Subject: Solar floodlight for sheds, gates and garden paths

Hello,

We sell garden and DIY goods. Many of our customers want light where there is no mains, and won't call an electrician. We'd like a folding solar floodlight with a motion sensor, and expect to sell 100,000 a year. We can pay about €10 each ex works.

It goes on a wall with two ordinary 4 mm screws, or stands loose on a flat floor. On a wall the panel must face the sun at any slope from flat to 70 degrees, set to within 8 degrees, while the light still points outward and 45 degrees down. People should aim the light by hand, without tools. Both must stay put in gusts of 25 m/s, and survive a careless 50 N push on panel or head.

We want at least 600 lm, with a choice of warm, neutral or cool white. Count on 50 people passing a night, 20 seconds of full light each, and a soft glow for the other 14 hours. A winter day gives two hours of full sun, and a full battery must last two nights without any. The sensor should cover 100 degrees.

It lives outdoors for five years, from -10 to 40 °C, in full sun and rain: IP65. The owner must be able to change the battery with a screwdriver.

Folded, it must fit a carton with 260 x 200 x 45 mm inside, and weigh no more than 700 g.

Regards,
Purchasing, garden lighting

## Design

## What a night costs in energy

Full light is set at 7.2 W from the battery (1.95 A at 3.7 V). Fifty passes of 20 s take 1000 s x 7.2 W = 2.0 Wh. Allowing as much again for the glow gives 4 Wh a night, so glow, sensor and controller may average 2.0 Wh / 14 h = 0.14 W.

- **Panel:** twenty cells of 41.2 x 21.5 mm have 0.0177 m², about 3 W at 17%. Through a linear charger, two hours of sun store 3 x 2 x 3.7/5.5 = 4.0 Wh. Half the panel would not cover a night, so the panel takes the whole top: a 180 x 130 mm laminate in a 200 x 146 mm body.
- **Battery:** two dark nights need 8 Wh. One 1,800 mAh cell holds 6.7 Wh; two in parallel hold 13.3 Wh. Four would add about 92 g to an estimated 644 g and break the 700 g limit.

## Two things to aim, one carton

The panel follows the sun and the light follows the path, so they need separate joints. With the panel flat, the head must open 45° from its folded position to shine 45° down; at a 70° slope it must open 115°. It gets 135°.

| Choice | Taken | Rejected, and why |
|---|---|---|
| Layout | head hinged under the body's front edge | light fixed to the body: right at one panel slope only; separate lamp and panel: two mountings and a second outdoor case to pay for |
| Folded head | ahead of the battery box | under the box: 36.5 + 16 = 52.5 mm, over 45 |
| Panel lock | face teeth, clamped by knobs | plain friction faces: slip, see below |
| Head hold | squeezed rubber rings | a second pair of knobs: two more things to slacken for each aim |
| LED current | one ballast resistor a row | constant-current driver: steadier light, but more parts against the €10 aim |

A U-bracket carries the body on two side pivots. Its base lies 90.5 mm from the pivot axis inside. The body's farthest corner is 82 mm away, so with the head folded the body turns right round.

## Holding the panel's angle

A 50 N push on the front edge acts 82 mm from the pivots: 4.1 Nm, or 2.05 Nm a side. At a mean tooth radius of 7.65 mm that is 268 N.

A hand puts about 0.5 Nm into a 15 mm knob, and an M5 thread turns that into 0.5 / (0.2 x 0.005) = 500 N. Flat faces with a friction of 0.25 would hold 125 N. Teeth with flanks near 45° push back along the bolt with only about 250 N, so they stay engaged. With the head open against its stop, a push on its edge gives 50 N x 117 mm = 5.8 Nm and about 360 N along the bolt, still under the clamp when new. Plastic creep slackens it, and a push at a corner loads one side more; the clamp that remains has to be measured.

Thirty teeth give 12° steps, within 6° of any slope. They are 0.6 mm high. One and a half turns of the knob free 1.2 mm, and the arms spring out as the teeth ride over.

The bracket is 15 x 2.5 mm S355 strip with ribs pressed through its bends. Its weak case is a push square to the panel, with the panel's edge pointing straight out from the wall: 50 N x 175 mm = 8.7 Nm, half at each end of the base. In a flat strip 2 mm thick that twist would be 3 x 4370 / (15 x 2²) = 218 MPa, against a shear yield of about 205 MPa. At 2.5 mm it is 3 x 4370 / (15 x 2.5²) = 140 MPa. A push on the fully open head twists the strip more, at worst with the head pointing straight out: 50 N x (93 + 117) mm = 10.5 Nm, or 168 MPa. The exact factor for this section, 0.299 in place of 1/3, makes that 187 MPa for a push at mid-width. A push at a corner twists one end more and may pass the yield; that and the weaker screw slots have still to be worked out, and the strip made thicker if they fail. The extra half millimetre costs about 22 g, and makes the arms stiffer to spring over the teeth.

## A head that stays where it is pushed

Each neck end carries a 10 x 5 x 2 mm EPDM ring in a 1.5 mm gap, squeezed 25%. I estimate 0.55 Nm for the pair, or 9 N at the head's edge. A 25 m/s gust on 195 x 62 mm gives about 5.4 N at mid height, 0.17 Nm. A hard push swings the head to its stop, a bar that runs from lug to lug.

## 120 LEDs without a driver

Ten rows of twelve LEDs, half warm and half cool, form two channels. Neutral white pulses both. The 0.8 mm FR4 board is bonded to a 0.6 mm aluminium plate, and 32 slots in the head's back let air rise behind it. I estimate 36 K over the air.

Two keys in the battery cover work the lamp. One steps through the three whites; the other, held for 2 s, switches the lamp off or on. The lamp's own LEDs answer: one blink for off, two for on, five for a low battery. So no separate switch or status light has to be sealed. Switched off, the lamp still charges.

## Keeping jets out of a thin case

Screws draw each joint to a hard stop, so the squeeze at the screws is fixed: body gasket 0.5 of 2 mm, cover gasket 0.4 of 1.5, lens gasket 0.6 of 2.4. The seam between frame and shell is left unsealed. The gutter behind it drains through ten slots, and the seal runs under the laminate. Pivot nuts sit in drained pockets outside the seal.

In the sun each end of the frame moves about 90 mm x 50 K x 80e-6 = 0.36 mm against the laminate. A 0.6 mm elastic bead would shear by 0.36 / 0.6 = 60%; whether it lasts five years of that has to be tested.

The head's cable runs in a groove under the shell and enters beneath the battery cover through a rubber wedge. The cable's plug passes no hole.

## Pieces and how they are made

At 100,000 a year, moulds and press tools pay for themselves.

| Pieces | Material | Process | What it asks of the shape |
|---|---|---|---|
| Lower shell, head housing | ASA, for sun | injection moulding, two slides each | hinge features and teeth drawn sideways |
| Top frame, battery cover, head back | ASA | two-plate injection moulds | draft, cored bosses |
| Lens; reflector | clear PC; white PC | polished injection moulds | sloping slots |
| Sensor dome | HDPE, passes body heat | injection moulding | 0.8 mm wall |
| Hubs; knobs | PA6-GF30 | injection moulding; knobs over their bolts | hub socket on a slide |
| Gaskets, keypad, cable seal | silicone | compression moulding | room to bulge |
| Grommet | TPE | moulded on the cable | cable bent in the parting face |
| Back gasket, foam pads | foam | steel-rule die | plain outlines |
| Bracket; wall plate | S355; DC01 | pressed, coated | holes clear of bends and edges |
| Heat plate | aluminium 5052 | blanked | burr away from the board |
| Three circuit boards | FR4 | etched, machine-placed | wide copper where 2 A flows |

Bought: laminate, battery pack with protection and thermistor, motion sensor, vents, sealant, cable and leads, rubber rings, O-ring, rivets, inserts, screws, bolts and nuts.

## Building it

1. Bond the laminate into the frame. Set the brass inserts in the shell, add pivot nuts and gasket, and screw on the frame.
2. Build the head complete with its cable and test it at the plug. Slide it between the lugs and drive the hinge screws.
3. Press in the cable and its seal. Fill the battery cover, plug in panel, head and pack, and close it with six M2 screws.
4. Rivet the wall plate to the bracket, press on the hubs, spring the arms over the bosses and screw in the knobs.

## Check against the brief

| Target | Verdict |
|---|---|
| Carton 260 x 200 x 45 mm | met: 232 x 176 x 36.5 mm with the bracket swung flat behind the body |
| 700 g | to be tested; estimate 644 g |
| Slope 0 to 70°, within 8°, light 45° down | met: within 6°, and the head opens 135° against 115° needed |
| Aimed by hand, holds at 25 m/s | to be tested; ring friction is an estimate |
| 50 N push | to be tested: a push at mid-width twists the bracket to 187 MPa clear of its slots, against a yield of about 205 MPa; corner pushes and slots to be worked out, knobs' clamp, frame, laminate and head to be tested |
| 600 lm, three whites | missed on a low battery, where 4.5 W would have to give 133 lm/W; the rest to be tested: two channels allow the three whites, but the firmware is unwritten |
| Winter night, two dark nights | to be tested; the winter day's sum closes with nothing to spare, and the controller's firmware is unwritten: it must dim the glow to suit the charge |
| Sensor 100° | to be tested; outer lenslets point 58° off the axis |
| IP65, five years outdoors | to be tested |
| -10 to 40 °C | missed for charging, as the pack takes none below 0 °C or above 45 °C; the rest to be tested. Question to the buyer before release: may charging pause in frost and heat, or is a dearer pack with a wider range wanted? |
| Two 4 mm screws | fit met: two slots 5.5 mm wide; hold to be tested, as 50 N on the open head pulls each screw with 5250 Nmm / 8 mm = 656 N |
| Stands loose | to be tested; it rests on the wall plate's and head's edges. A 25 m/s gust would slide it: 5.4 N on the head, against some 0.5 x 6.3 = 3.2 N of friction. Question to the buyer: should it get pegs for loose use outdoors? |
| Battery change | met: six screws into brass inserts, a plug, and a sticky foam pad to peel off the pack |
| €10 | not costed; resistors in place of a driver, a strip bracket and rubber-ring friction serve it |

Weak spots I know of:

- Without a driver, power falls to about 4.5 W at 3.4 V. Before release the ballast resistors must pass the full 1.95 A at 3.4 V, and the controller must pulse the rows to hold that mean on a fuller battery; the peak current in LEDs and pack has to be worked out, and full light measured at 3.4 V.
- Between screws the mouldings give. I expect only 10 to 11% squeeze on the body and cover gaskets after creep, and 13 to 16% at the middle of the lens's short sides. If aged samples leak, the screws must move closer.
- Forcing the head against its stop with 50 N nearly opens the body seal beside the lugs, so the shell must be stiffened there before release.
- The LED stack's thickness tolerance comes out of the lens gasket's squeeze; the least that it leaves has to be worked out.

The model doesn't have the new ballast resistors yet: it shows only the room for them under the reflector.

design.py (build123d, millimetres) builds the pieces and their assembly, and ends with product, the parts list, where each made piece names the folder of its shop programs. Its other words: bodies: what moves as one, the first standing still; joins: how the copies of a body hold; joints: a tree, each at 0 in the pose drawn; after: joints that move first; holds_by: the pair that keeps a setting, or hand, or load; lifted: off the floor for this move; stops: copies that meet at the end of a range; cables: drawn only; order: each copy with the way it comes from, and how far; show: about six seconds of the product at work; set: formed after fitting; comes_out: pulls right out; in_place: wound, tied or threaded where it sits; limbs: a latch, tab or flap that bends as part of its piece; yearly: how many are made in a year; spec: the ratings, loads, sizes and flows of such a product; aside: pushed off its place meanwhile. Part 1 of 2:

FILE: design.py
"""Folding solar floodlight, 7 W: a panel body on a U-bracket, with an LED head hinged under its front edge."""

from math import atan2, degrees, pi

from build123d import *


WALL, DRAFT = 2, 1

# Panel body: z = 0 is the seam between frame and shell, the head hangs at -y
BODY_W, BODY_D, BODY_R, SHELL_H, SHELL_TAPER, SHELL_ROUND, CHEEK = 200, 146, 13.5, 10.5, 6, 8, 3
FLOOR = WALL - SHELL_H
FRAME_H, FRAME_STEP, FRAME_SLOPE = 3.2, 0.3, (6, 1.6)
WINDOW_W, WINDOW_D, WINDOW_R = 176, 127, 4
PANEL_W, PANEL_D, PANEL_T, PANEL_Z = 180, 130, 2.5, -1.5
PANEL_PADS = 140
BOND_T, BOND_LAND = 0.6, 0.5  # the channel for the laminate's elastic bond, behind the land that it seats on
CELL_COLS, CELL_ROWS, CELL_W, CELL_D, CELL_GAP, CELL_Y = 4, 5, 41.2, 21.5, 1.4, -1
RIBBONS, RIBBON_PITCH, RIBBON_W, CELL_T = 3, 12.6, 0.5, 0.3
GASKET_T, SQUEEZE, GASKET_W, SEAL_RIB = 2, 0.5, 4, 1.6  # all silicone is 30 Shore A
GUTTER_X, GUTTER_Y = 93.5, 67.8  # the gutter outside the seal
FRAME_SCREWS = [(sx * x, sy * GUTTER_Y) for x in (25, 75) for sx in (-1, 1) for sy in (-1, 1)] + [(s * GUTTER_X, y) for s in (-1, 1) for y in (-21, 26)]
BOSS_D, PILOT_D, CLEAR_D, LAND_Z, SEAT_Z = 4.4, 1.75, 2.5, -6.5, -8.3  # for ST2.2 screws
RIB_T, FLOOR_RIB_X, RING_RIB_Z, COVER_BOSS_Z = 1.2, 50, -3.4, -3.6
GATE_LAND_W, GATE_LAND_H = 12, 1.6  # an upright patch of the shell's rear wall, where its gate is cut off flush
WEEP_W, WEEP_D = 5, 2.6
CORNER_WEEPS = [(83, GUTTER_Y), (GUTTER_X, -46)]  # the front pair lies behind the hinge lugs, clear of the stop bar
WEEPS = [(x, s * GUTTER_Y) for x in (-50, 0, 50) for s in (-1, 1)] + [(s * x, y) for x, y in CORNER_WEEPS for s in (-1, 1)]  # they drain the gutter

# One sheathed cable runs from the head's back along the shell's underside into the battery cover
CABLE_D, POWER_CORE_D, SIGNAL_CORE_D = 4, 1.3, 0.8  # three cores of 0.34 mm2, three of 0.08 mm2
CHANNEL_W, CHANNEL_D, CHANNEL_X, CHANNEL_Y, CHANNEL_H = 68, 42, 17, -36, 5.5  # its bow lies here when the head is folded
TRACK_W, TRACK_END, TRACK_TAPER = 4.1, 20, 3  # the groove that grips it from there on
CABLE_SEAL_W, CABLE_SEAL_L, CABLE_SEAL_OVER = 8, 6, 0.3
CABLE_Z = CHANNEL_H / 2 - SHELL_H
GROMMET, GROMMET_HOLE, GROMMET_LIP, ELBOW_H, ELBOW_L = (-9, -19.5), 6.4, 0.8, 2.8, 9

# Head hinge
HINGE_Y, HINGE_Z, NECK_R, NECK_X = -62.4, -15.8, 5, 86
LUG_D, LUG_X, LUG_END, LUG_FLOOR, LUG_BORE, HINGE_HOLE = 8.4, 87.6, 93.5, 3.4, 5.9, 3.2
RING_D, RING_BORE, RING_T, PAD_H, SPIGOT_H = 10, 5, 2, 0.1, 1.4  # each friction ring sits on a spigot, squeezed by a quarter
THRUST_T, RAMP_L, RAMP_H = 1.6, 2.5, 0.7  # the lug's face that it runs on, with a lead-in at the rear
HINGE_NUT_X, HINGE_POCKET_L, NECK_POCKET_PITCH = 83, 6.7, 19
HEAD_ANGLE = 114.5  # opened from the folded position
HEAD_OPEN, STOP_RISE, STOP_REACH, STOP_T = 135, 3.5, 5, 1.6

# Bracket pivots
PIVOT_Y, PIVOT_Z, HUB_D, BOSS_X, HUB_X, HUB_L = 8.8, -9.5, 18.5, 101.3, 102, 7.3
TEETH, TOOTH_H, TOOTH_L, TOOTH_ROOT, TOOTH_TIP = 30, 0.6, 3, 0.9, 0.2  # root and tip as parts of the pitch
STUD_HOLE, STUD_PITCH, NUT_X, NUT_AF, NUT_T = 5.5, 0.8, 97.4, 8, 4.7  # M5
NUT_KEEPER_Z, NUT_WEEP_X, NUT_HOUSING_Z = -4.7, 91, PIVOT_Z - 7
KNOB_D, KNOB_L, KNOB_RIM_Z, KNOB_NECK_D, KNOB_RECESS, KNOB_FLUTES = 15, 9.5, 4.5, 12, 10, 28
NOSE_D, NOSE_L, BOLT_Z = 10, 3.1, 3.3  # the knob reaches through the hub and bears on the steel arm

# Bracket: z = 0 is the pivot axis, the base lies at -z
STRIP_W, STRIP_T, ARM_X, ARM_L, BEND_R, BRACKET_LEAN = 15, 2.5, 106.5, 93, 9.5, 16.5
TONGUE_W, TONGUE_TOP, TONGUE_ROOT, TONGUE_R = 12, 5.2, -7, 1  # the square end that each hub is pressed on
SOCKET_W, SOCKET_T, SOCKET_TOP = 12.4, 2.9, TONGUE_TOP + 0.1  # clear of the coated tongue, and seated on its tip
CRUSH_GAP, CRUSH_R, CRUSH_L, CRUSH_LEAD = 11.96, 0.4, 7, 2  # two crush ribs in the socket grip the tongue's edges
ARM_END = [(STRIP_W / 2, TONGUE_ROOT - 1.5), (TONGUE_W / 2, TONGUE_ROOT), (TONGUE_W / 2, TONGUE_TOP)]
BEAD_R, BEAD_H, BEAD_TOP, BEAD_END = 3.5, 1, 18.5, 87
KEYHOLE_X, KEYHOLE_L, KEYHOLE_W, KEYHOLE_EYE = 74.5, 12, 5.5, 6.5
PLATE_L, PLATE_T, RIVET_X, RIVET_D, RIVET_HOLE = 169, 1.5, 53.5, 2.5, 2.8
RIVET_SINK = 0.6  # the rivets end flush with the wall

# Battery cover: z = 0 is its rim, centred on the shell's underside
COVER_W, COVER_D, COVER_H, COVER_R, COVER_Y, COVER_TAPER = 124, 46, 22.8, 7, 33, 2
COVER_FLOOR = WALL - COVER_H
FLANGE_T, GROOVE_W, GROOVE_H, COVER_GASKET_T = 2.6, 2.6, 1.1, 1.5
GROOVE_OUT, NIB_R, NIB_GAP, NIB_PITCH = 0.3, 0.8, 1.5, 32
COVER_KEY = 8  # one screw stands aside, so that the cover fits one way only
COVER_SCREWS = [(x, s * 27.8) for s, middle in ((-1, COVER_KEY), (1, 0)) for x in (-FLOOR_RIB_X, middle, FLOOR_RIB_X)]
INSERT_D, INSERT_L = 3, 4  # brass heat-set inserts in the shell take its M2 screws
CABLE_SEAL_Y = COVER_Y - COVER_D / 2 - GROOVE_OUT
PACK_L, PACK_W, PACK_T, PACK_X = 68, 37, 18.6, -22  # two 18650 cells in a sleeve
FOAM_T, FOAM_GAP, PACK_PLAY = 1.5, 1.1, 0.3
PACK_Z = -FOAM_GAP - PACK_T / 2
CONTROL_W, CONTROL_D, CONTROL_X, BOARD_T = 40, 37, 37, 1.6
CONTROL_SCREWS = [(sx * 16.5, sy * 15) for sx in (-1, 1) for sy in (-1, 1)]
KEYPAD_W, KEYPAD_D, KEYPAD_H, KEY_D, KEY_X, KEY_WELL, KEY_SQUEEZE = 28, 15, 3, 8, 6.5, 3.5, 0.7
KEYPAD_Z = COVER_FLOOR + KEY_WELL
CONTROL_Z = KEYPAD_Z + KEYPAD_H - KEY_SQUEEZE
PLUG_Y, PANEL_PLUG_X, PACK_PLUG_X, PLUG_PITCH = 14, 7.5, -6, 2.5
VENT, VENT_D, VENT_T = (CONTROL_X, -14.5), 8, 0.2  # beside the keys, clear of the pack

# Head: x is the hinge axis, the head reaches to -y and shines toward +z
HEAD_W, HEAD_H, HEAD_R, SHOULDER_Y, NOTCH_R = 195, 62, 12, -10, 5
FACE_Z, CROWN_X, CROWN_R = 6.5, 76.5, 28
BACK_T, BACK_INSET, BACK_TOP, INSIDE_TOP, CEILING_Z = 1.8, 1.4, 1.1, -4.7, 3.4  # the back also covers the hinge nuts
BACK_RIBS, BACK_RIB_L = [(k * 23, -36) for k in (-3, -2, -1, 1, 2, 3)], 32  # they carry a thumb's push on the back
BACK_SCREWS = [(s * x, y) for x, y in ((23, -15.5), (23, -56), (79, -13), (79, -53)) for s in (-1, 1)]
ROOM_RIBS, ROOM_RIB_L = [(s * 10.5, -31) for s in (-1, 1)], 10
BACK_SINK, BACK_LAND = 1.5, 2.8
ROOM_W, ROOM_H, ROOM_Y, ROOM_R = 36, 46.2, -35.9, 4  # the sealed room for sensor and leads, along its gasket's middle
SPONGE_W, SPONGE_T, SPONGE_GAP, HEAD_VENT = 3, 2, 1.3, (9, -20)
AIR_W, AIR_L, AIR_PITCH, AIR_COUNT = 2.6, 7, 5.5, 8
AIR_ROWS = [(s * 50, y) for y in (-12, -53) for s in (-1, 1)]  # beside that room, air rises behind the LEDs
FIELD_W, FIELD_H, FIELD_Y, FIELD_R, ARCH_Y, ARCH_R = 140.6, 46.8, -29.8, 4, -58.7, 21.2
LENS_RIM, LENS_T, LENS_BEAD, LENS_SEAT, NOTCH_W = 4.5, 2.5, 0.6, 1.6, 4.2
CORD_IN, CORD_W, CORD_H, CORD_SQUEEZE = 0.3, 1.6, 2.4, 0.6  # the lens gasket's section
SKIRT_IN, SKIRT_T, SKIRT_H = 2.3, 1.1, 1.7
SUNK_W, SUNK_H, SUNK_ARCH_R, SUNK_DEPTH = 136, 35, 26.5, 0.25  # the reflector's shallow panel round the rows
LENS_SCREWS = [(0, -35.5)] + [(s * x, y) for x, y in ((19.3, -8.7), (61.5, -8.7), (30.6, -50.8), (61.5, -50.8)) for s in (-1, 1)]
SMALL_BOSS, SMALL_PILOT, SMALL_CLEAR = 4, 1.4, 1.9  # for ST1.7 screws
LEDS, LED_PITCH, ROW_PITCH, ROW_Y, COLUMN_X, SLOT_W, SLOT_H = 12, 3.3, 8.8, -16.7, 45.3, 40.6, 4.1
LED_ROWS = [(c * COLUMN_X, ROW_Y - r * ROW_PITCH) for c in (-1, 0, 1) for r in range(4 if c else 2)]
REFLECTOR_T, LED_BOARD_T, HEAT_PLATE_T, WELL_T = 2, 0.8, 0.6, 1.6
WELL_Z, LEDGE_Z = FACE_Z - REFLECTOR_T - LED_BOARD_T - HEAT_PLATE_T, FACE_Z - CORD_H + CORD_SQUEEZE
GATE_W, GATE_ROOM = 8, 2.5  # the reflector's gate laps its back, over a notch in the LED board
LEAD_Y, LEAD_PITCH, LEAD_SLOT = ROW_Y - 1.5 * ROW_PITCH, 2.6, (12, 4.4, 1)  # where three leads are soldered to the LED board
DOME_D, DOME_Y, DOME_Z, DOME_WALL = 12, -50.2, 5, 0.8
SCOOP = [(3.3, DOME_Y, 6.6, 6.6), (4.7, -50.9, 9.4, 7.4), (5.9, -51.5, 12, 8.2), (6.6, -51.9, 14.5, 8.8)]  # z, y and the two radii
DOME_FLANGE, DOME_SEAT, SENSOR_SCREW_X, SENSOR_W, SENSOR_H, SENSOR_Y = 15.5, 1, 13, 32, 19, 2.5
SENSOR_LEAD_Y = 10.3  # the solder joints stand clear of the dome's flange
LENSLET_R, LENSLET_H, LENSLET_RINGS = 8, 0.25, ((0, 1), (30, 6), (58, 10))  # each ring's angle off the axis and its count
SENSOR_Z = DOME_SEAT - DOME_WALL - BOARD_T

BASE = (Align.CENTER, Align.CENTER, Align.MIN)
TOP = (Align.CENTER, Align.CENTER, Align.MAX)


def level(z):
    return Plane.XY.offset(z)


def rounded(width, depth, radius, inset=0):
    with BuildSketch() as shape:
        RectangleRounded(width - 2 * inset, depth - 2 * inset, radius - inset)
    return shape.sketch


def drafted(shape, start, end, taper=DRAFT):
    """The sketch drawn from one height to another, narrowing as it goes."""
    prisms = []
    for face in shape.faces():
        with BuildPart() as prism:
            extrude(Pos(0, 0, start) * face, end - start, dir=(0, 0, 1))
            draft(prism.faces().filter_by(Plane.XY, reverse=True), level(start), taper if end > start else -taper)
        prisms.append(prism.part)
    return Compound(prisms)


def bosses(places, diameter, start, end):
    """Posts or cored holes that narrow by half a degree toward their end."""
    with BuildSketch() as circles:
        with Locations(places):
            Circle(diameter / 2)
    return drafted(circles.sketch, start, end, DRAFT / 2)


def tooth_ring():
    """Face teeth that widen with the radius, so that two rings bed on their flanks."""
    with BuildPart() as tooth:
        for radius in (HUB_D / 2 - 0.1 - TOOTH_L, HUB_D / 2 - 0.1):
            root, tip = (part * pi * radius / TEETH for part in (TOOTH_ROOT, TOOTH_TIP))
            with BuildSketch(Plane.XZ.offset(radius)):
                Polygon((-root, 0), (root, 0), (tip, TOOTH_H), (-tip, TOOTH_H), align=None)
        loft(ruled=True)
    return Compound([Rot(0, 0, k * 360 / TEETH) * tooth.part for k in range(TEETH)])


def bond_channel(play=0):
    """The ledge behind its land, out to the laminate's edge and the play round it."""
    return rounded(PANEL_W, PANEL_D, 1.5, -play) - rounded(WINDOW_W, WINDOW_D, WINDOW_R, -BOND_LAND)


def make_top_frame():
    ledge = PANEL_Z + PANEL_T
    with BuildPart() as frame:
        add(drafted(rounded(BODY_W, BODY_D, BODY_R, FRAME_STEP), 0, FRAME_H))
        top = frame.faces().sort_by(Axis.Z)[-1]
        chamfer(top.edges(), *FRAME_SLOPE, reference=top)
        fillet(frame.edges().group_by(Axis.Z)[2], 1.6)
        fillet(frame.edges().group_by(Axis.Z)[-1], 10)
        add(drafted(rounded(WINDOW_W, WINDOW_D, WINDOW_R), 0, FRAME_H, -DRAFT), mode=Mode.SUBTRACT)
        fillet(frame.faces().sort_by(Axis.Z)[-1].inner_wires()[0].edges(), 1)
        # Fence round the laminate and its gasket, which stiffens the frame, and screw bosses
        add(drafted(rounded(PANEL_W + 3.2, PANEL_D + 3.2, 3.2), 0, LAND_Z + 1))
        add(bosses(FRAME_SCREWS, BOSS_D + 0.1, 0, LAND_Z))
        with Locations([(s * (NUT_X - 3.7), PIVOT_Y) for s in (-1, 1)]):  # keepers over the pivot nuts
            add(drafted(rounded(6, SEAL_RIB, 0.4), 0, NUT_KEEPER_Z))
        add(drafted(rounded(PANEL_W + 0.6, PANEL_D + 0.6, 1.8), ledge, LAND_Z, -DRAFT / 2), mode=Mode.SUBTRACT)
        extrude(Pos(0, 0, ledge) * bond_channel(0.3), BOND_T, dir=(0, 0, 1), mode=Mode.SUBTRACT)
        add(bosses(FRAME_SCREWS, PILOT_D, LAND_Z, 0.5), mode=Mode.SUBTRACT)
    return frame.part


def make_panel_bond():  # thick enough to shear as the frame grows in the sun
    with BuildPart() as bead:
        extrude(bond_channel(), BOND_T, dir=(0, 0, 1))
    return bead.part


def cell_sketch(cells, ribbons):
    pitch_x, pitch_y = CELL_W + CELL_GAP, CELL_D + CELL_GAP
    with BuildSketch() as pattern:
        with Locations((0, CELL_Y)):
            if cells:
                with GridLocations(pitch_x, pitch_y, CELL_COLS, CELL_ROWS):
                    Rectangle(CELL_W, CELL_D)
            with GridLocations(pitch_x, 0, CELL_COLS, 1), GridLocations(RIBBON_PITCH, 0, RIBBONS, 1):
                Rectangle(RIBBON_W, CELL_ROWS * pitch_y, mode=Mode.ADD if ribbons else Mode.SUBTRACT)
    return Pos(0, 0, PANEL_T) * pattern.sketch


def make_panel_backing():
    with BuildPart() as backing:
        extrude(rounded(PANEL_W, PANEL_D, 1.5), PANEL_T)
        extrude(cell_sketch(cells=True, ribbons=True), CELL_T, dir=(0, 0, -1), mode=Mode.SUBTRACT)
        with GridLocations(PANEL_PADS, 0, 2, 1):
            Cylinder(2.5, 0.1, align=BASE, mode=Mode.SUBTRACT)
    return backing.part


def make_panel_cells():
    with BuildPart() as cells:
        extrude(cell_sketch(cells=True, ribbons=False), CELL_T, dir=(0, 0, -1))
    return cells.part


def make_panel_conductors():
    with BuildPart() as conductors:
        extrude(cell_sketch(cells=False, ribbons=True), CELL_T, dir=(0, 0, -1))
        with GridLocations(PANEL_PADS, 0, 2, 1):
            Cylinder(2.5, 0.1, align=BASE)  # solder pads
    return conductors.part


def seal_line(grow):
    """The middle of the shell's seal rib, moved outward."""
    return rounded(PANEL_W - GASKET_W, PANEL_D - GASKET_W, 3.2, -grow)


def make_body_gasket():  # an L section, whose leg keeps it on the seal rib
    with BuildPart() as gasket:
        extrude(seal_line(GASKET_W / 2) - seal_line(-GASKET_W / 2), GASKET_T, dir=(0, 0, 1))
        extrude(seal_line(GASKET_W / 2) - seal_line(SEAL_RIB / 2), 1.5, dir=(0, 0, -1))
    return gasket.part


def both_sides(shape):
    return [shape, shape.mirror(Plane.YZ)]


def tray(inset=0):
    """The shell's bellied outside, or the room inside it."""
    with BuildPart() as body:
        add(drafted(rounded(BODY_W, BODY_D, BODY_R, inset), 0, inset - SHELL_H - CHEEK, SHELL_TAPER))
        fillet(body.edges().group_by(Axis.Z)[0], SHELL_ROUND - inset)
    return body.part


def pivot_boss():
    with BuildPart() as boss:
        with Locations(Plane.YZ.offset(BOSS_X) * Pos(PIVOT_Y, PIVOT_Z)):
            Cone(HUB_D / 2 + 0.1, HUB_D / 2, 7, align=TOP)
            Cylinder(HUB_D / 2 - TOOTH_L - 0.3, 1.2, align=TOP, mode=Mode.SUBTRACT)
        with Locations((NUT_X + 8.5, PIVOT_Y)):
            add(drafted(rounded(20, 30, 1), 0, -20), mode=Mode.INTERSECT)
        with Locations((NUT_X - 4, PIVOT_Y)):
            add(drafted(rounded(12, 12.6, 1), FLOOR - 1, NUT_HOUSING_Z))  # nut housing
    return boss.part


def shell_bores():
    """The right lug's bore and the hole for the knob's bolt."""
    with BuildPart() as bores:
        with Locations(Plane.YZ.offset(LUG_X) * Pos(HINGE_Y, HINGE_Z)):
            Cylinder(HINGE_HOLE / 2, LUG_FLOOR, align=BASE)
            with Locations((0, 0, LUG_FLOOR)):
                Cone(LUG_BORE / 2, LUG_BORE / 2 + 0.15, 10, align=BASE)
        with Locations(Plane.YZ.offset(NUT_X - 0.2) * Pos(PIVOT_Y, PIVOT_Z)):
            Cone(STUD_HOLE / 2, STUD_HOLE / 2 + 0.06, 5, align=BASE)
    return bores.part


def thrust_face():
    """The plate on the right lug that the friction ring runs on; the ring slides in up its ramp."""
    reach, top = RING_D / 2 + RAMP_L, -SHELL_H - HINGE_Z
    with BuildPart() as plate:
        with BuildSketch(Plane.YZ):
            Polygon((-RING_D / 2, top), (-RING_D / 2, -RING_D / 2), (reach, -RING_D / 2), (reach, top), align=None)
            fillet(vertices().sort_by_distance((-reach, -reach, 0))[0], RING_D / 2)
            fillet(vertices().sort_by_distance((reach, -reach, 0))[0], 1.5)
        extrude(amount=THRUST_T)
        with BuildSketch():
            Polygon((0, RING_D / 2), (RAMP_H, reach), (0, reach), align=None)
        extrude(amount=RING_D, both=True, mode=Mode.SUBTRACT)
    return Pos(LUG_X, HINGE_Y, HINGE_Z) * plate.part


def cable_way(grow=0):
    """The recess for the cable's bow, the groove from there to the battery cover, and the pocket for the cable's seal."""
    with BuildSketch() as way:
        with Locations((CHANNEL_X, CHANNEL_Y)):
            add(rounded(CHANNEL_W, CHANNEL_D, 6, -grow))
        with Locations((CONTROL_X, (CHANNEL_Y + TRACK_END) / 2)):
            add(rounded(TRACK_W, TRACK_END - CHANNEL_Y, 1, -grow))
        fillet(way.vertices().sort_by_distance((CONTROL_X, CHANNEL_Y + CHANNEL_D / 2 + grow, 0))[:2], 5 - grow)
        with Locations((CONTROL_X, CABLE_SEAL_Y)):
            add(rounded(CABLE_SEAL_W, CABLE_SEAL_L + 0.6, 0.5, -grow))
    return way.sketch

def make_lower_shell():
    rib_top = PANEL_Z - GASKET_T + SQUEEZE
    cover_screws = [(x, y + COVER_Y) for x, y in COVER_SCREWS]
    with BuildPart() as shell:
        add(tray())
        with Locations((0, HINGE_Y, HINGE_Z)):
            Box(2 * LUG_END - 0.4, LUG_D, LUG_D - 2, align=(Align.CENTER, Align.MIN, Align.MIN))
        # The underside is flat where the head folds; two cheeks carry the hinge lugs
        with BuildSketch(Plane.YZ):
            Polygon((HINGE_Y + LUG_D / 2 - 0.15, HINGE_Z), (BODY_D, HINGE_Z), (BODY_D, -SHELL_H), (HINGE_Y + 5.5, -SHELL_H), align=None)
        extrude(amount=BODY_W, both=True, mode=Mode.SUBTRACT)
        with Locations(Plane.YZ.offset(LUG_X) * Pos(HINGE_Y, HINGE_Z), Plane.ZY.offset(LUG_X) * Pos(HINGE_Z, HINGE_Y)):
            Cone(LUG_D / 2, LUG_D / 2 - 0.1, LUG_END - LUG_X, align=BASE)
        with Locations((0, 0, -SHELL_H)):
            Box(2 * LUG_X, BODY_D, LUG_D, align=TOP, mode=Mode.SUBTRACT)
        with Locations((0, 4 - BODY_D / 2)):
            add(drafted(rounded(2 * NECK_X, 8, 2.5), 0, -SHELL_H, SHELL_TAPER))  # brow over the head's neck
        with Locations((0, (BODY_D - WALL) / 2)):
            add(drafted(rounded(GATE_LAND_W, WALL, 0.4), 0, -GATE_LAND_H, DRAFT / 2))
        with Locations((0, HINGE_Y - STOP_REACH, HINGE_Z + STOP_RISE)):
            Box(2 * LUG_X, STOP_T, WALL, align=BASE)  # stop bar, from lug to lug, so that the head bears beside its pivots
        add(both_sides(pivot_boss()) + both_sides(thrust_face()))
        # The inside
        with BuildPart(mode=Mode.SUBTRACT):
            add(tray(WALL))
            split(bisect_by=level(FLOOR))
            add(drafted(seal_line(SEAL_RIB / 2), rib_top, FLOOR, -DRAFT), mode=Mode.SUBTRACT)
            add(drafted(seal_line(-SEAL_RIB / 2), rib_top, FLOOR))
            with BuildSketch(level(FLOOR)):
                with Locations(FRAME_SCREWS[:-4]):
                    Rectangle(7.4, 9)
                with Locations(FRAME_SCREWS[-4:]):
                    Rectangle(10, 7.4)
                with Locations([(s * (NUT_X - 4), PIVOT_Y) for s in (-1, 1)]):  # cheeks for the nuts' flats
                    Rectangle(10, 12.6)
                with GridLocations(FLOOR_RIB_X, 0, 3, 1):
                    Rectangle(RIB_T, PANEL_D - GASKET_W)
            extrude(amount=LAND_Z - FLOOR, mode=Mode.SUBTRACT)
            add(bosses(cover_screws, 2 * INSERT_D + 0.1, FLOOR, COVER_BOSS_Z), mode=Mode.SUBTRACT)
            with Locations((0, COVER_Y)):  # backs the cover's gasket
                add(drafted(cover_ring(RIB_T), FLOOR, RING_RIB_Z, DRAFT / 2), mode=Mode.SUBTRACT)
            add(drafted(cable_way(WALL), FLOOR, CHANNEL_H - SHELL_H + 1.8, TRACK_TAPER), mode=Mode.SUBTRACT)
        add(drafted(cable_way(), -SHELL_H, CHANNEL_H - SHELL_H, TRACK_TAPER), mode=Mode.SUBTRACT)
        add(bosses(cover_screws, INSERT_D, -SHELL_H, INSERT_L + 1.5 - SHELL_H), mode=Mode.SUBTRACT)
        add(bosses(FRAME_SCREWS, 4.7, -SHELL_H - CHEEK, SEAT_Z), mode=Mode.SUBTRACT)
        with Locations([(x, y, LAND_Z) for x, y in FRAME_SCREWS]):
            Cylinder(CLEAR_D / 2, WALL, align=TOP, mode=Mode.SUBTRACT)
        with Locations(WEEPS):
            add(drafted(rounded(WEEP_W, WEEP_D, 0.3), -SHELL_H - CHEEK, FLOOR), mode=Mode.SUBTRACT)
        add(bosses([(s * NUT_WEEP_X, PIVOT_Y) for s in (-1, 1)], WALL, NUT_HOUSING_Z, PIVOT_Z), mode=Mode.SUBTRACT)
        with Locations((CONTROL_X, COVER_Y)):
            add(drafted(rounded(16, 16, 3), -SHELL_H, FLOOR), mode=Mode.SUBTRACT)  # the panel's plug passes here
        with BuildSketch(mode=Mode.PRIVATE) as pocket:
            with Locations((NUT_X - NUT_T / 2 - 0.05, PIVOT_Y)):
                Rectangle(NUT_T + 0.3, NUT_AF + 0.25)
                with Locations((-3.3, 0)):  # room for the bolt's tip
                    Rectangle(5, STUD_HOLE)
        add(both_sides(drafted(pocket.sketch, 0, PIVOT_Z - 4.8, DRAFT / 2)) + both_sides(shell_bores()), mode=Mode.SUBTRACT)
        add(both_sides(Plane.YZ.offset(BOSS_X) * Pos(PIVOT_Y, PIVOT_Z) * Rot(0, 0, BRACKET_LEAN + 180 / TEETH) * tooth_ring()))
    return shell.part


def cover_ring(width):
    """A band along the middle of the battery cover's groove."""
    with BuildSketch() as ring:
        add(rounded(COVER_W, COVER_D, COVER_R, -GROOVE_OUT - width / 2))
        add(rounded(COVER_W, COVER_D, COVER_R, -GROOVE_OUT + width / 2), mode=Mode.SUBTRACT)
    return ring.sketch


def make_battery_cover():
    board_screws = [(x + CONTROL_X, y) for x, y in CONTROL_SCREWS]
    with BuildPart() as cover:
        add(drafted(rounded(COVER_W, COVER_D, COVER_R), 0, -COVER_H, COVER_TAPER))
        fillet(cover.edges().group_by(Axis.Z)[0], 3)
        with BuildSketch():
            add(rounded(COVER_W, COVER_D, COVER_R, -GROOVE_W))
            with Locations(COVER_SCREWS):
                SlotOverall(7.4, 7, rotation=90)
            with Locations(COVER_SCREWS):
                Circle(CLEAR_D / 2, mode=Mode.SUBTRACT)
        extrude(amount=-FLANGE_T)
        add(drafted(rounded(COVER_W, COVER_D, COVER_R, WALL), 0, COVER_FLOOR, COVER_TAPER), mode=Mode.SUBTRACT)
        fillet(cover.edges().filter_by(lambda e: abs(e.center().Z - COVER_FLOOR) < 0.01), 1)
        with BuildSketch():  # the groove, with pairs of nibs that hold the gasket in it
            add(cover_ring(GROOVE_W))
            with GridLocations(NIB_PITCH, COVER_D + 2 * GROOVE_OUT, 4, 2), GridLocations(0, NIB_GAP + 2 * NIB_R, 1, 2):
                Circle(NIB_R, mode=Mode.SUBTRACT)
        extrude(amount=GROOVE_H, dir=(0, 0, -1), mode=Mode.SUBTRACT)
        with BuildPart():  # cradle
            with BuildSketch(mode=Mode.PRIVATE) as ribs:
                with Locations((PACK_X, 0)), GridLocations(PACK_L / 2, 0, 2, 1):
                    Rectangle(1.4, COVER_D - 3)
                    Rectangle(1.4, PACK_T + 1, mode=Mode.SUBTRACT)  # room for the foam pad
                with Locations((PACK_X, 0)), GridLocations(PACK_L + 2, 0, 2, 1):
                    Rectangle(1.4, PACK_T)
            add(drafted(ribs.sketch, COVER_FLOOR, PACK_Z - 1, DRAFT / 2))
            with Locations((PACK_X, 0, PACK_Z)):
                add(make_battery_pack(PACK_PLAY), mode=Mode.SUBTRACT)
        with Locations((CONTROL_X, 0)):
            add(drafted(rounded(KEYPAD_W + 2, KEYPAD_D + 2, 5), KEYPAD_Z, COVER_FLOOR, -10))
            add(drafted(rounded(KEYPAD_W - 2, KEYPAD_D - 2, 3), KEYPAD_Z - WALL, -COVER_H, -10), mode=Mode.SUBTRACT)
        with Locations([(CONTROL_X + s * KEY_X, 0, KEYPAD_Z) for s in (-1, 1)]):
            Cylinder(KEY_D / 2 + 0.3, WALL, align=TOP, mode=Mode.SUBTRACT)
        add(bosses(board_screws, BOSS_D + 0.4, COVER_FLOOR, CONTROL_Z))
        add(bosses(board_screws, PILOT_D, CONTROL_Z, COVER_FLOOR), mode=Mode.SUBTRACT)
        with Locations((*VENT, COVER_FLOOR)):
            Cylinder(1.25, WALL, align=TOP, mode=Mode.SUBTRACT)
    return cover.part


def make_cover_gasket():
    with BuildPart() as gasket:
        extrude(cover_ring(1.7), COVER_GASKET_T, dir=(0, 0, 1))
        fillet(gasket.edges().filter_by(Axis.Z, reverse=True), 0.7)
    return gasket.part


def make_battery_pack(play=0):
    with BuildPart() as pack:
        with BuildSketch(Plane.YZ):
            SlotOverall(PACK_W + 2 * play, PACK_T + 2 * play)
        extrude(amount=PACK_L / 2, both=True)
    return pack.part


def make_foam_pad():
    with BuildPart() as pad:
        extrude(rounded(PACK_L - 8, PACK_T, 2), FOAM_T)
    return pad.part


def make_keypad():
    with BuildPart() as keypad:
        extrude(rounded(KEYPAD_W, KEYPAD_D, 4), KEYPAD_H)
        with BuildSketch(level(0.6)):
            add(rounded(KEYPAD_W, KEYPAD_D, 4, 1.5))
        extrude(amount=KEYPAD_H, mode=Mode.SUBTRACT)
        with GridLocations(2 * KEY_X, 0, 2, 1):
            Cylinder(KEY_D / 2, WALL + 1.5, align=TOP)
        fillet(keypad.edges().group_by(Axis.Z)[0], 1)
    return keypad.part


def make_control_board():
    with BuildPart() as board:
        with BuildSketch():
            RectangleRounded(CONTROL_W, CONTROL_D, 3)
            with Locations(CONTROL_SCREWS):
                Circle(CLEAR_D / 2, mode=Mode.SUBTRACT)
        extrude(amount=BOARD_T)
    return board.part


def field(grow=0, notch=0):
    """The arched outline of the light field, with notches of a given width at the nine screws."""
    with BuildSketch() as shape:
        with Locations((0, FIELD_Y)):
            Rectangle(FIELD_W + 2 * grow, FIELD_H + 2 * grow)
        with Locations((0, ARCH_Y)):
            Circle(ARCH_R - grow, mode=Mode.SUBTRACT)
        fillet(shape.vertices().filter_by(lambda v: abs(v.X) > 1), FIELD_R + grow)
        if notch:
            add(ears(notch, 6), mode=Mode.SUBTRACT)
    return shape.sketch


def ears(width, length):
    """A tongue from each lens screw outward to the rim."""
    with BuildSketch() as tongues:
        for x, y in LENS_SCREWS:
            with Locations((x, y + (length if y > FIELD_Y else -length) / 2)):
                SlotCenterToCenter(length, width, rotation=90)
    return tongues.sketch


def head_outline(inset=0, top=NECK_R + 2):
    x, neck, shoulder, bottom = HEAD_W / 2 - inset, NECK_X - inset, SHOULDER_Y - inset, inset - HEAD_H
    corners = [(x, bottom, HEAD_R - inset), (x, shoulder, 3 - inset), (neck, shoulder, NOTCH_R), (neck, top, 1.5)]
    corners += [(-u, v, r) for u, v, r in reversed(corners)]
    with BuildSketch() as outline:
        Polygon([c[:2] for c in corners], align=None)
        for u, v, radius in corners:
            fillet(outline.vertices().sort_by_distance((u, v, 0))[0], radius)
    return outline.sketch


def crown(inset=0):
    """The head seen from its lower edge: flat in the middle, falling away to both sides."""
    with BuildPart() as body:
        with BuildSketch(Plane.XZ):
            with Locations((0, FACE_Z - CROWN_R)):
                SlotCenterToCenter(2 * CROWN_X, 2 * (CROWN_R - inset))
        extrude(amount=HEAD_H + 5, both=True)
    return body.part


def hinge_bore():
    with BuildPart() as bore:
        with Locations(Plane.YZ.offset(HINGE_NUT_X - 0.5)):
            Cylinder(HINGE_HOLE / 2, 6, align=BASE)
    return bore.part


def room(grow):
    """The middle of the back gasket, moved outward."""
    return Pos(0, ROOM_Y) * rounded(ROOM_W, ROOM_H, ROOM_R, -grow)


def make_head_housing():
    back, rebate = -NECK_R, BACK_T - NECK_R
    land = rebate + SPONGE_GAP
    sensor_screws = [(s * SENSOR_SCREW_X, DOME_Y) for s in (-1, 1)]
    with BuildPart() as housing:
        add(drafted(head_outline(), back, FACE_Z + 1))
        add(crown(), mode=Mode.INTERSECT)
        fillet(housing.edges().filter_by(lambda e: e.bounding_box().min.Z > back + 1 and abs(abs(e.center().X) - CROWN_X) > 0.01), 1)
        # Round neck, with the shoulder that meets the shell's stop bar when the head is fully open
        with BuildSketch(Plane.YZ):
            with Locations(Rot(0, 0, HEAD_OPEN - 180) * Pos(0, STOP_RISE)):
                Rectangle(8 * NECK_R, 4 * NECK_R, align=(Align.CENTER, Align.MIN))
            Rectangle(4 * NECK_R, 4 * NECK_R, align=(Align.MIN, Align.CENTER))
            Circle(NECK_R, mode=Mode.SUBTRACT)
        extrude(amount=HEAD_W, both=True, mode=Mode.SUBTRACT)
        with Locations(Plane.YZ):
            Cylinder(RING_D / 2 - 0.1, 2 * (NECK_X + PAD_H))  # friction faces
            Cylinder(RING_BORE / 2, 2 * (NECK_X + PAD_H + SPIGOT_H))
        # The inside
        with BuildPart(mode=Mode.SUBTRACT):
            add(drafted(head_outline(BACK_INSET + 0.9, INSIDE_TOP), rebate, CEILING_Z))
            add(crown(WALL), mode=Mode.INTERSECT)
            extrude(Pos(0, 0, back) * head_outline(BACK_INSET, BACK_TOP), BACK_T, dir=(0, 0, 1))
            with Locations((0, BACK_INSET - HEAD_H, rebate)):  # the gasket runs on the bottom wall
                Box(ROOM_W + SPONGE_W + 0.4, WALL, SPONGE_GAP, align=(Align.CENTER, Align.MIN, Align.MIN))
            wall = room(SEAL_RIB / 2) + Pos(0, -ROOM_R - 2) * room(SEAL_RIB / 2) - room(-SEAL_RIB / 2)
            add(drafted(wall, land, CEILING_Z, -DRAFT / 2), mode=Mode.SUBTRACT)
            extrude(Pos(0, 0, WELL_Z - WELL_T) * field(2.2), FACE_Z, dir=(0, 0, 1), mode=Mode.SUBTRACT)
            with Locations((0, DOME_Y - 5)):
                add(drafted(rounded(22, 27, 9), FACE_Z, DOME_SEAT), mode=Mode.SUBTRACT)
            add(bosses(LENS_SCREWS, SMALL_BOSS, WELL_Z, rebate), mode=Mode.SUBTRACT)
            add(bosses(BACK_SCREWS, SMALL_BOSS, CEILING_Z, back + BACK_LAND), mode=Mode.SUBTRACT)
            for places, length in ((BACK_RIBS, BACK_RIB_L), (ROOM_RIBS, ROOM_RIB_L)):
                with Locations(places):
                    add(drafted(rounded(RIB_T + 0.2, length, 0.4), WELL_Z, rebate), mode=Mode.SUBTRACT)
            add(bosses(sensor_screws, SMALL_BOSS + 1, FACE_Z, SENSOR_Z + BOARD_T), mode=Mode.SUBTRACT)
        with BuildPart(mode=Mode.SUBTRACT):  # pockets in the neck; the outer two hold the hinge nuts
            with BuildSketch(mode=Mode.PRIVATE) as pockets:
                with GridLocations(NECK_POCKET_PITCH, 0, 8, 1):
                    Rectangle(17.4, 5.75)
                with GridLocations(2 * HINGE_NUT_X + 0.1 - HINGE_POCKET_L, 0, 2, 1):
                    Rectangle(HINGE_POCKET_L, 5.75)
            add(drafted(pockets.sketch, back, NECK_R, DRAFT / 2))
            with BuildSketch(Plane.YZ):
                Polygon((-3, back), (3, back), (3, 1.55), (0, 3.3), (-3, 1.55), align=None)
            extrude(amount=NECK_X, both=True, mode=Mode.INTERSECT)
        add(both_sides(hinge_bore()), mode=Mode.SUBTRACT)
        # Well for board and reflector, ledge for the gasket
        extrude(Pos(0, 0, LEDGE_Z) * field(LENS_RIM - 0.8), WALL, dir=(0, 0, 1), mode=Mode.SUBTRACT)
        extrude(Pos(0, 0, WELL_Z) * field(0.2, NOTCH_W - 0.4), WALL, dir=(0, 0, 1), mode=Mode.SUBTRACT)
        add(bosses(LENS_SCREWS, SMALL_PILOT, LEDGE_Z, -1), mode=Mode.SUBTRACT)
        with Locations((0, LEAD_Y, WELL_Z)):
            add(drafted(rounded(*LEAD_SLOT), 0, -WALL), mode=Mode.SUBTRACT)
        add(bosses(BACK_SCREWS, SMALL_PILOT, back + BACK_LAND, WELL_Z - 1), mode=Mode.SUBTRACT)
        # Dish round the sensor dome
        for z, y, across, up in SCOOP:
            with BuildSketch(level(z)), Locations((0, y)):
                Ellipse(across, up)
        loft(mode=Mode.SUBTRACT)
        with Locations((0, DOME_Y, DOME_SEAT)):
            Cylinder(DOME_D / 2 + 0.1, 3, align=BASE, mode=Mode.SUBTRACT)
            Cylinder(DOME_D / 2 + 1.35, 0.75, align=BASE, mode=Mode.SUBTRACT)  # O-ring seat
        add(bosses(sensor_screws, SMALL_PILOT, SENSOR_Z + BOARD_T, 5.2), mode=Mode.SUBTRACT)
    return housing.part


def make_head_back():
    with BuildPart() as back:
        with BuildSketch():
            add(head_outline(BACK_INSET + 0.1, BACK_TOP - 0.1))
            with Locations(GROMMET):
                Circle(GROMMET_HOLE / 2, mode=Mode.SUBTRACT)
            with Locations(HEAD_VENT):
                Circle(1.25, mode=Mode.SUBTRACT)
            with Locations(AIR_ROWS), GridLocations(AIR_PITCH, 0, AIR_COUNT, 1):
                SlotOverall(AIR_L, AIR_W, rotation=90, mode=Mode.SUBTRACT)
        extrude(amount=BACK_T)
        with Locations(BACK_SCREWS):  # the screws' heads lie below the face
            Cylinder(3, BACK_LAND, align=BASE)
            Cylinder(1.8, BACK_SINK, align=BASE, mode=Mode.SUBTRACT)
            Hole(SMALL_CLEAR / 2)
    return back.part


def make_back_gasket():  # self-adhesive closed-cell EPDM sponge
    with BuildPart() as gasket:
        extrude(room(SPONGE_W / 2) - room(-SPONGE_W / 2), SPONGE_T, dir=(0, 0, 1))
    return gasket.part


def make_heat_plate():  # the LED board's aluminium core
    with BuildPart() as plate:
        with BuildSketch():
            add(field(0, NOTCH_W))
            with Locations((0, LEAD_Y)):
                RectangleRounded(*LEAD_SLOT, mode=Mode.SUBTRACT)
        extrude(amount=HEAT_PLATE_T, dir=(0, 0, 1))
    return plate.part


def make_led_board():
    with BuildPart() as board:
        with BuildSketch():
            add(field(0, NOTCH_W))
            with Locations((0, FIELD_Y + FIELD_H / 2)):
                RectangleRounded(GATE_W + 3, 2 * GATE_ROOM, 1, mode=Mode.SUBTRACT)
        extrude(amount=LED_BOARD_T, dir=(0, 0, 1))
    return board.part


def make_reflector():
    with BuildPart() as reflector:
        extrude(field(0, NOTCH_W), REFLECTOR_T, dir=(0, 0, 1))
        with Locations(LED_ROWS):
            add(drafted(rounded(SLOT_W, SLOT_H, 0.4), 0, REFLECTOR_T, -10), mode=Mode.SUBTRACT)
        with BuildSketch(level(REFLECTOR_T)):
            with Locations((0, FIELD_Y)):
                Rectangle(SUNK_W, SUNK_H)
            with Locations((0, ARCH_Y)):
                Circle(SUNK_ARCH_R, mode=Mode.SUBTRACT)
            fillet(vertices().filter_by(lambda v: abs(v.X) > 1), 2)
        extrude(amount=SUNK_DEPTH, dir=(0, 0, -1), mode=Mode.SUBTRACT)
        with BuildSketch():  # room for the ballast resistors
            with Locations(LED_ROWS), GridLocations(0, ROW_PITCH, 1, 2):
                RectangleRounded(26, 2.4, 0.5)
        extrude(amount=0.75, mode=Mode.SUBTRACT)
    return reflector.part


def make_lens_gasket():
    """A tall cord, rounded so that it gives easily: the lens overhangs its last screws."""
    with BuildPart() as gasket:
        extrude(field(CORD_IN + CORD_W) - field(CORD_IN), CORD_H, dir=(0, 0, 1))
        fillet(gasket.edges().filter_by(Axis.Z, reverse=True), 0.7)
        with BuildSketch():  # an ear grips each screw and seals round it
            add(ears(NOTCH_W - 0.6, 6))
            add(field(CORD_IN + CORD_W / 2), mode=Mode.INTERSECT)
            with Locations(LENS_SCREWS):
                Circle(0.75, mode=Mode.SUBTRACT)
        extrude(amount=CORD_H, dir=(0, 0, 1))
    return gasket.part

def make_lens():
    top = LENS_T + LENS_BEAD
    with BuildPart() as lens:
        add(drafted(field(LENS_RIM), 0, top))
        fillet(lens.edges().group_by(Axis.Z)[-1], 1.6)
        add(drafted(field(1), LENS_T, top, -40), mode=Mode.SUBTRACT)
        fillet(lens.faces().sort_by(Axis.Z)[-1].inner_wires()[0].edges(), 1.2)
        # A skirt stiffens the rim and shields the gasket
        extrude(field(SKIRT_IN + SKIRT_T) - field(SKIRT_IN), SKIRT_H, dir=(0, 0, -1))
        with Locations([(x, y, LENS_T) for x, y in LENS_SCREWS]):
            CounterBoreHole(SMALL_CLEAR / 2, 1.8, LENS_T - LENS_SEAT)
    return lens.part


def make_sensor_dome():
    rise, crest = DOME_Z - DOME_SEAT, DOME_D / 2 - DOME_WALL - LENSLET_H
    with BuildPart() as lenslet:  # each one focuses a zone on the sensor
        with Locations((0, 0, crest + LENSLET_R)):
            Sphere(LENSLET_R, rotation=(90, 0, 90))
        Cylinder(1.3, crest + 0.6, align=BASE, mode=Mode.INTERSECT)
    with BuildPart() as dome:
        with BuildSketch(Plane.XZ):
            with BuildLine():
                Polyline((DOME_D / 2, rise), (DOME_D / 2 + 0.05, 0), (DOME_FLANGE / 2, 0), (DOME_FLANGE / 2, -DOME_WALL),
                         (DOME_D / 2 - DOME_WALL + 0.05, -DOME_WALL), (DOME_D / 2 - DOME_WALL, rise))
                CenterArc((0, rise), DOME_D / 2, 0, 90)
                CenterArc((0, rise), DOME_D / 2 - DOME_WALL, 0, 90)
                Line((0, rise + DOME_D / 2), (0, rise + DOME_D / 2 - DOME_WALL))
            make_face()
        revolve(axis=Axis.Z)
        for angle, count in LENSLET_RINGS:
            with Locations((0, 0, rise)), PolarLocations(0, count, 180 / count):
                add(Rot(0, angle, 0) * lenslet.part)
    return dome.part


def make_sensor_board():
    with BuildPart() as board:
        with BuildSketch():
            with Locations((0, SENSOR_Y)):
                RectangleRounded(SENSOR_W, SENSOR_H, 2)
            with GridLocations(2 * SENSOR_SCREW_X, 0, 2, 1):
                Circle(SMALL_CLEAR / 2, mode=Mode.SUBTRACT)
        extrude(amount=BOARD_T)
    return board.part


def make_motion_sensor():
    with BuildPart() as can:
        Cylinder(4.6, 0.5, align=BASE)
        Cylinder(4.1, 4.5, align=BASE)
        with Locations((0, 0, 4.5)):
            Box(4, 3, 0.1, align=TOP, mode=Mode.SUBTRACT)  # filter window
    return can.part


def bracket_section(inset, top=STRIP_W):
    """All that lies inside the U, at a distance from its outer face."""
    with BuildSketch(Plane.XZ) as section:
        with Locations((0, inset - ARM_L)):
            Rectangle(2 * (ARM_X - inset), ARM_L - inset + top, align=(Align.CENTER, Align.MIN))
        fillet(section.vertices().group_by(Axis.Y)[0], BEND_R + STRIP_T - inset)
    return section.sketch


def beads(radius):
    """The stiffening ribs, as round-ended rods that run down each arm and round its bend."""
    out = BEAD_R - BEAD_H
    x, z = ARM_X + out, -ARM_L - out
    with BuildPart() as rod:
        with BuildLine(Plane.XZ):
            FilletPolyline((x, -BEAD_TOP + radius), (x, z), (BEAD_END - radius, z), radius=BEND_R + STRIP_T + out)
        with BuildSketch(level(radius - BEAD_TOP)), Locations((x, 0)):
            Circle(radius)
        sweep()
        fillet([face.edge() for face in rod.faces().filter_by(GeomType.PLANE)], radius - 0.2)
    return both_sides(rod.part)


def fixing_holes():
    """Slots with a wider eye, for 4 or 5 mm wall screws, and rivet holes."""
    with BuildSketch() as holes:
        for side in (-1, 1):
            with Locations((side * KEYHOLE_X, 0)):
                SlotOverall(KEYHOLE_L, KEYHOLE_W)
            with Locations((side * (KEYHOLE_X - 2), 0.3)):
                SlotOverall(KEYHOLE_L - 3.5, KEYHOLE_EYE)
        with GridLocations(2 * RIVET_X, 0, 2, 1):
            Circle(RIVET_HOLE / 2)
    return holes.sketch


def make_bracket():
    with BuildPart() as bracket:
        extrude(bracket_section(0), STRIP_W, both=True)
        with BuildPart(mode=Mode.SUBTRACT):
            extrude(bracket_section(STRIP_T), STRIP_W, both=True)
            add(beads(BEAD_R + STRIP_T), mode=Mode.SUBTRACT)
        add(beads(BEAD_R), mode=Mode.SUBTRACT)
        with BuildSketch(Plane.YZ):
            half = [(STRIP_W / 2, -ARM_L - 1), *ARM_END]
            Polygon(half + [(-u, v) for u, v in reversed(half)], align=None)
            fillet(vertices().group_by(Axis.Y)[-1], TONGUE_R)
            Circle(STUD_HOLE / 2, mode=Mode.SUBTRACT)
        extrude(amount=ARM_X + 1, both=True, mode=Mode.INTERSECT)
        extrude(Pos(0, 0, -ARM_L) * fixing_holes(), STRIP_T, dir=(0, 0, 1), mode=Mode.SUBTRACT)
    return bracket.part


def make_wall_plate():
    with BuildPart() as plate:
        with BuildSketch():
            RectangleRounded(PLATE_L, STRIP_W + 1, 3)
            add(fixing_holes(), mode=Mode.SUBTRACT)
        extrude(amount=PLATE_T)
        with GridLocations(2 * RIVET_X, 0, 2, 1):
            Cone(RIVET_HOLE / 2 + RIVET_SINK, RIVET_HOLE / 2, RIVET_SINK, align=BASE, mode=Mode.SUBTRACT)
    return plate.part


def hub_slot():
    """The tongue's socket, with a crush rib and its lead-in on each side."""
    floor = ARM_X - STRIP_T - HUB_X
    with BuildPart() as socket:
        with BuildSketch(level(floor)), Locations((0, SOCKET_TOP)):
            RectangleRounded(SOCKET_W, 2 * HUB_D, TONGUE_R, align=(Align.CENTER, Align.MAX))
        extrude(amount=SOCKET_T)
        with Locations(Plane.XZ.offset(CRUSH_L - SOCKET_TOP) * Pos(0, floor + STRIP_T / 2)), GridLocations(CRUSH_GAP + 2 * CRUSH_R, 0, 2, 1):
            Cylinder(CRUSH_R, CRUSH_L, align=TOP, mode=Mode.SUBTRACT)
            Cone(CRUSH_R, CRUSH_R / 4, CRUSH_LEAD, align=BASE, mode=Mode.SUBTRACT)
    return socket.part


def make_hub():
    with BuildPart() as hub:
        Cone(HUB_D / 2, HUB_D / 2 - 0.15, HUB_L, align=BASE)
        fillet(hub.edges().group_by(Axis.Z)[-1], 2.5)
        add(hub_slot(), mode=Mode.SUBTRACT)
        Hole(STUD_HOLE / 2)
        add(bosses([(0, 0)], NOSE_D + 0.5, HUB_L, ARM_X - HUB_X - 1), mode=Mode.SUBTRACT)
        with Locations(Rot(0, 180, 0)):
            add(tooth_ring())
    return hub.part


def make_knob():
    with BuildPart() as knob:
        Cone(NOSE_D / 2, NOSE_D / 2 + 0.05, NOSE_L, align=BASE)
        with Locations((0, 0, NOSE_L)):
            Cylinder(KNOB_NECK_D / 2, KNOB_RIM_Z - NOSE_L, align=BASE)
        with Locations((0, 0, KNOB_RIM_Z)):
            Cone(KNOB_D / 2, KNOB_D / 2 - 0.1, KNOB_L - KNOB_RIM_Z, align=BASE)
        chamfer(knob.edges().group_by(Axis.Z)[-1], 1.2)
        with Locations((0, 0, KNOB_RIM_Z)), PolarLocations(KNOB_D / 2, KNOB_FLUTES, 180 / KNOB_FLUTES):
            Cone(0.45, 0.55, KNOB_L - KNOB_RIM_Z, align=BASE, mode=Mode.SUBTRACT)
        with Locations((0, 0, KNOB_L)):
            Cone(KNOB_RECESS / 2 - 0.1, KNOB_RECESS / 2, 1.5, align=TOP, mode=Mode.SUBTRACT)
        with Locations((0, 0, BOLT_Z)):  # moulded all round the head of an ISO 4017 M5 bolt
            add(make_knob_bolt(), mode=Mode.SUBTRACT)
    return knob.part


def make_pan_screw(d, length, head_d, head_h):
    with BuildPart() as screw:
        Cylinder(head_d / 2, head_h, align=BASE)
        fillet(screw.edges().group_by(Axis.Z)[-1], head_h / 2)
        with Locations((0, 0, head_h)), PolarLocations(0, 2, angular_range=180):
            Box(0.55 * head_d, 0.14 * head_d, head_h / 2, align=TOP, mode=Mode.SUBTRACT)
        Cylinder(d / 2, length, align=TOP)
    return screw.part


def make_knob_bolt():
    with BuildPart() as bolt:
        with BuildSketch():
            RegularPolygon(NUT_AF / 2, 6, major_radius=False)
        extrude(amount=3.5)
        Cylinder(2.5, 20, align=TOP)
    return bolt.part


def make_nut(d, across_flats, height, collar=0):
    with BuildPart() as nut:
        with BuildSketch():
            RegularPolygon(across_flats / 2, 6, major_radius=False)
        extrude(amount=height)
        Cylinder(across_flats / 2 - 0.15, height + collar, align=BASE)
        Hole(d / 2)
    return nut.part


def make_washer(outer, bore, thickness):
    with BuildPart() as washer:
        Cylinder(outer / 2, thickness, align=BASE)
        if bore:
            Hole(bore / 2)
    return washer.part


def make_cover_insert():
    with BuildPart() as insert:
        Cylinder(INSERT_D / 2, INSERT_L, align=TOP)
        Hole(1)
    return insert.part


def make_o_ring():
    with BuildPart() as ring:
        Torus(DOME_D / 2 + 0.5, 0.5)
    return ring.part


def cable_elbow():
    """The cable where the grommet is moulded on it."""
    with BuildPart() as cable:
        with BuildLine():
            FilletPolyline((0, ELBOW_L), (0, -ELBOW_H), (2 * ELBOW_L, -ELBOW_H), radius=CABLE_D / 2 + 0.5)
        with BuildSketch(Plane.XZ.offset(-ELBOW_L)):
            Circle(CABLE_D / 2)
        sweep()
    return cable.part


def make_grommet():  # an elbow moulded on the cable; it snaps into the head's back along +y
    neck, lip, cap, top = GROMMET_HOLE / 2 + 0.15, GROMMET_HOLE / 2 + 0.8, GROMMET_HOLE / 2 + 0.3, -ELBOW_H - CABLE_D / 2 - 0.7
    with BuildPart() as grommet:
        with BuildSketch():
            Polygon((0, top), (cap - 0.5, top), (cap, top + 0.5), (cap, -GROMMET_LIP), (lip + 0.5, -GROMMET_LIP), (lip + 0.5, 0), (neck, 0),
                    (neck, BACK_T), (lip, BACK_T), (lip, BACK_T + 0.4), (neck - 0.3, BACK_T + 1.4), (0, BACK_T + 1.4), align=None)
        revolve(axis=Axis.Y)
        with Locations(Plane.YZ * Pos(-ELBOW_H, 0)):
            Cylinder(CABLE_D / 2 + 0.65, ELBOW_L, align=BASE)
        add(cable_elbow(), mode=Mode.SUBTRACT)
    return grommet.part


def make_cable_seal():  # a wedge, tight on the cable, which the battery cover presses into the shell
    with BuildPart() as seal:
        with BuildSketch():
            Trapezoid(CABLE_SEAL_W + CABLE_SEAL_OVER, CHANNEL_H + CABLE_SEAL_OVER, 90 - TRACK_TAPER)
            Circle(CABLE_D / 2 - 0.1, mode=Mode.SUBTRACT)
        extrude(amount=CABLE_SEAL_L)
    return seal.part


def make_rivet():
    with BuildPart() as rivet:
        Cylinder(2.2, 0.5, align=BASE)
        fillet(rivet.edges().group_by(Axis.Z)[-1], 0.4)
        Cylinder(RIVET_D / 2, STRIP_T + PLATE_T, align=TOP)
        with Locations((0, 0, -STRIP_T - PLATE_T)):
            Cone(RIVET_HOLE / 2 + RIVET_SINK, RIVET_D / 2, RIVET_SINK + 0.1, align=BASE)
        Hole(RIVET_D / 2 - 0.3)
    return rivet.part


# The lamp stands on the front edge of its wall plate and the rear edge of its head
bracket_on_body = Pos(0, PIVOT_Y, PIVOT_Z) * Rot(BRACKET_LEAN, 0, 0)
head_on_body = Pos(0, HINGE_Y, HINGE_Z) * Rot(180 - HEAD_ANGLE, 0, 0)
rear_foot = (bracket_on_body * Pos(0, -STRIP_W / 2 - 0.5, -ARM_L - PLATE_T)).position
front_foot = (head_on_body * Pos(0, -HEAD_H, -NECK_R)).position
tilt = Rot(degrees(atan2(front_foot.Z - rear_foot.Z, rear_foot.Y - front_foot.Y)), 0, 0)
BODY = Pos(0, 0, -(tilt * Pos(rear_foot)).position.Z) * tilt
BRACKET, HEAD, COVER = BODY * bracket_on_body, BODY * head_on_body, BODY * Pos(0, COVER_Y, -SHELL_H)
CONTROL = COVER * Pos(CONTROL_X, 0, CONTROL_Z)
SIDES = [Location(Plane((0, 0, 0), (0, s, 0), (s, 0, 0))) for s in (-1, 1)]  # z points outward, left and right
FLIP = Rot(180, 0, 0)

if __name__ == "__main__":
    hub, knob, knob_bolt, foam_pad, rivet = make_hub(), make_knob(), make_knob_bolt(), make_foam_pad(), make_rivet()
    case_screw, board_screw = make_pan_screw(2.2, 8, 4.2, 1.8), make_pan_screw(2.2, 6.5, 4.2, 1.8)
    lens_screw, sensor_screw = make_pan_screw(1.7, 8, 3.2, 1.4), make_pan_screw(1.7, 6, 3.2, 1.4)
    hinge_screw, back_screw = make_pan_screw(3, 14, 5.6, 2.4), make_pan_screw(1.7, 5, 3.2, 1.4)
    cover_screw, cover_insert = make_pan_screw(2, 6, 4, 1.6), make_cover_insert()
    pivot_nut, hinge_nut = make_nut(5, NUT_AF, NUT_T), make_nut(3, 5.5, 2.4, 1.6)
    friction_ring, vent_patch = make_washer(RING_D, RING_BORE, RING_T), make_washer(VENT_D, 0, VENT_T)
    assembly = Compound(children=[
        BRACKET * make_bracket(),  # Bracket-1
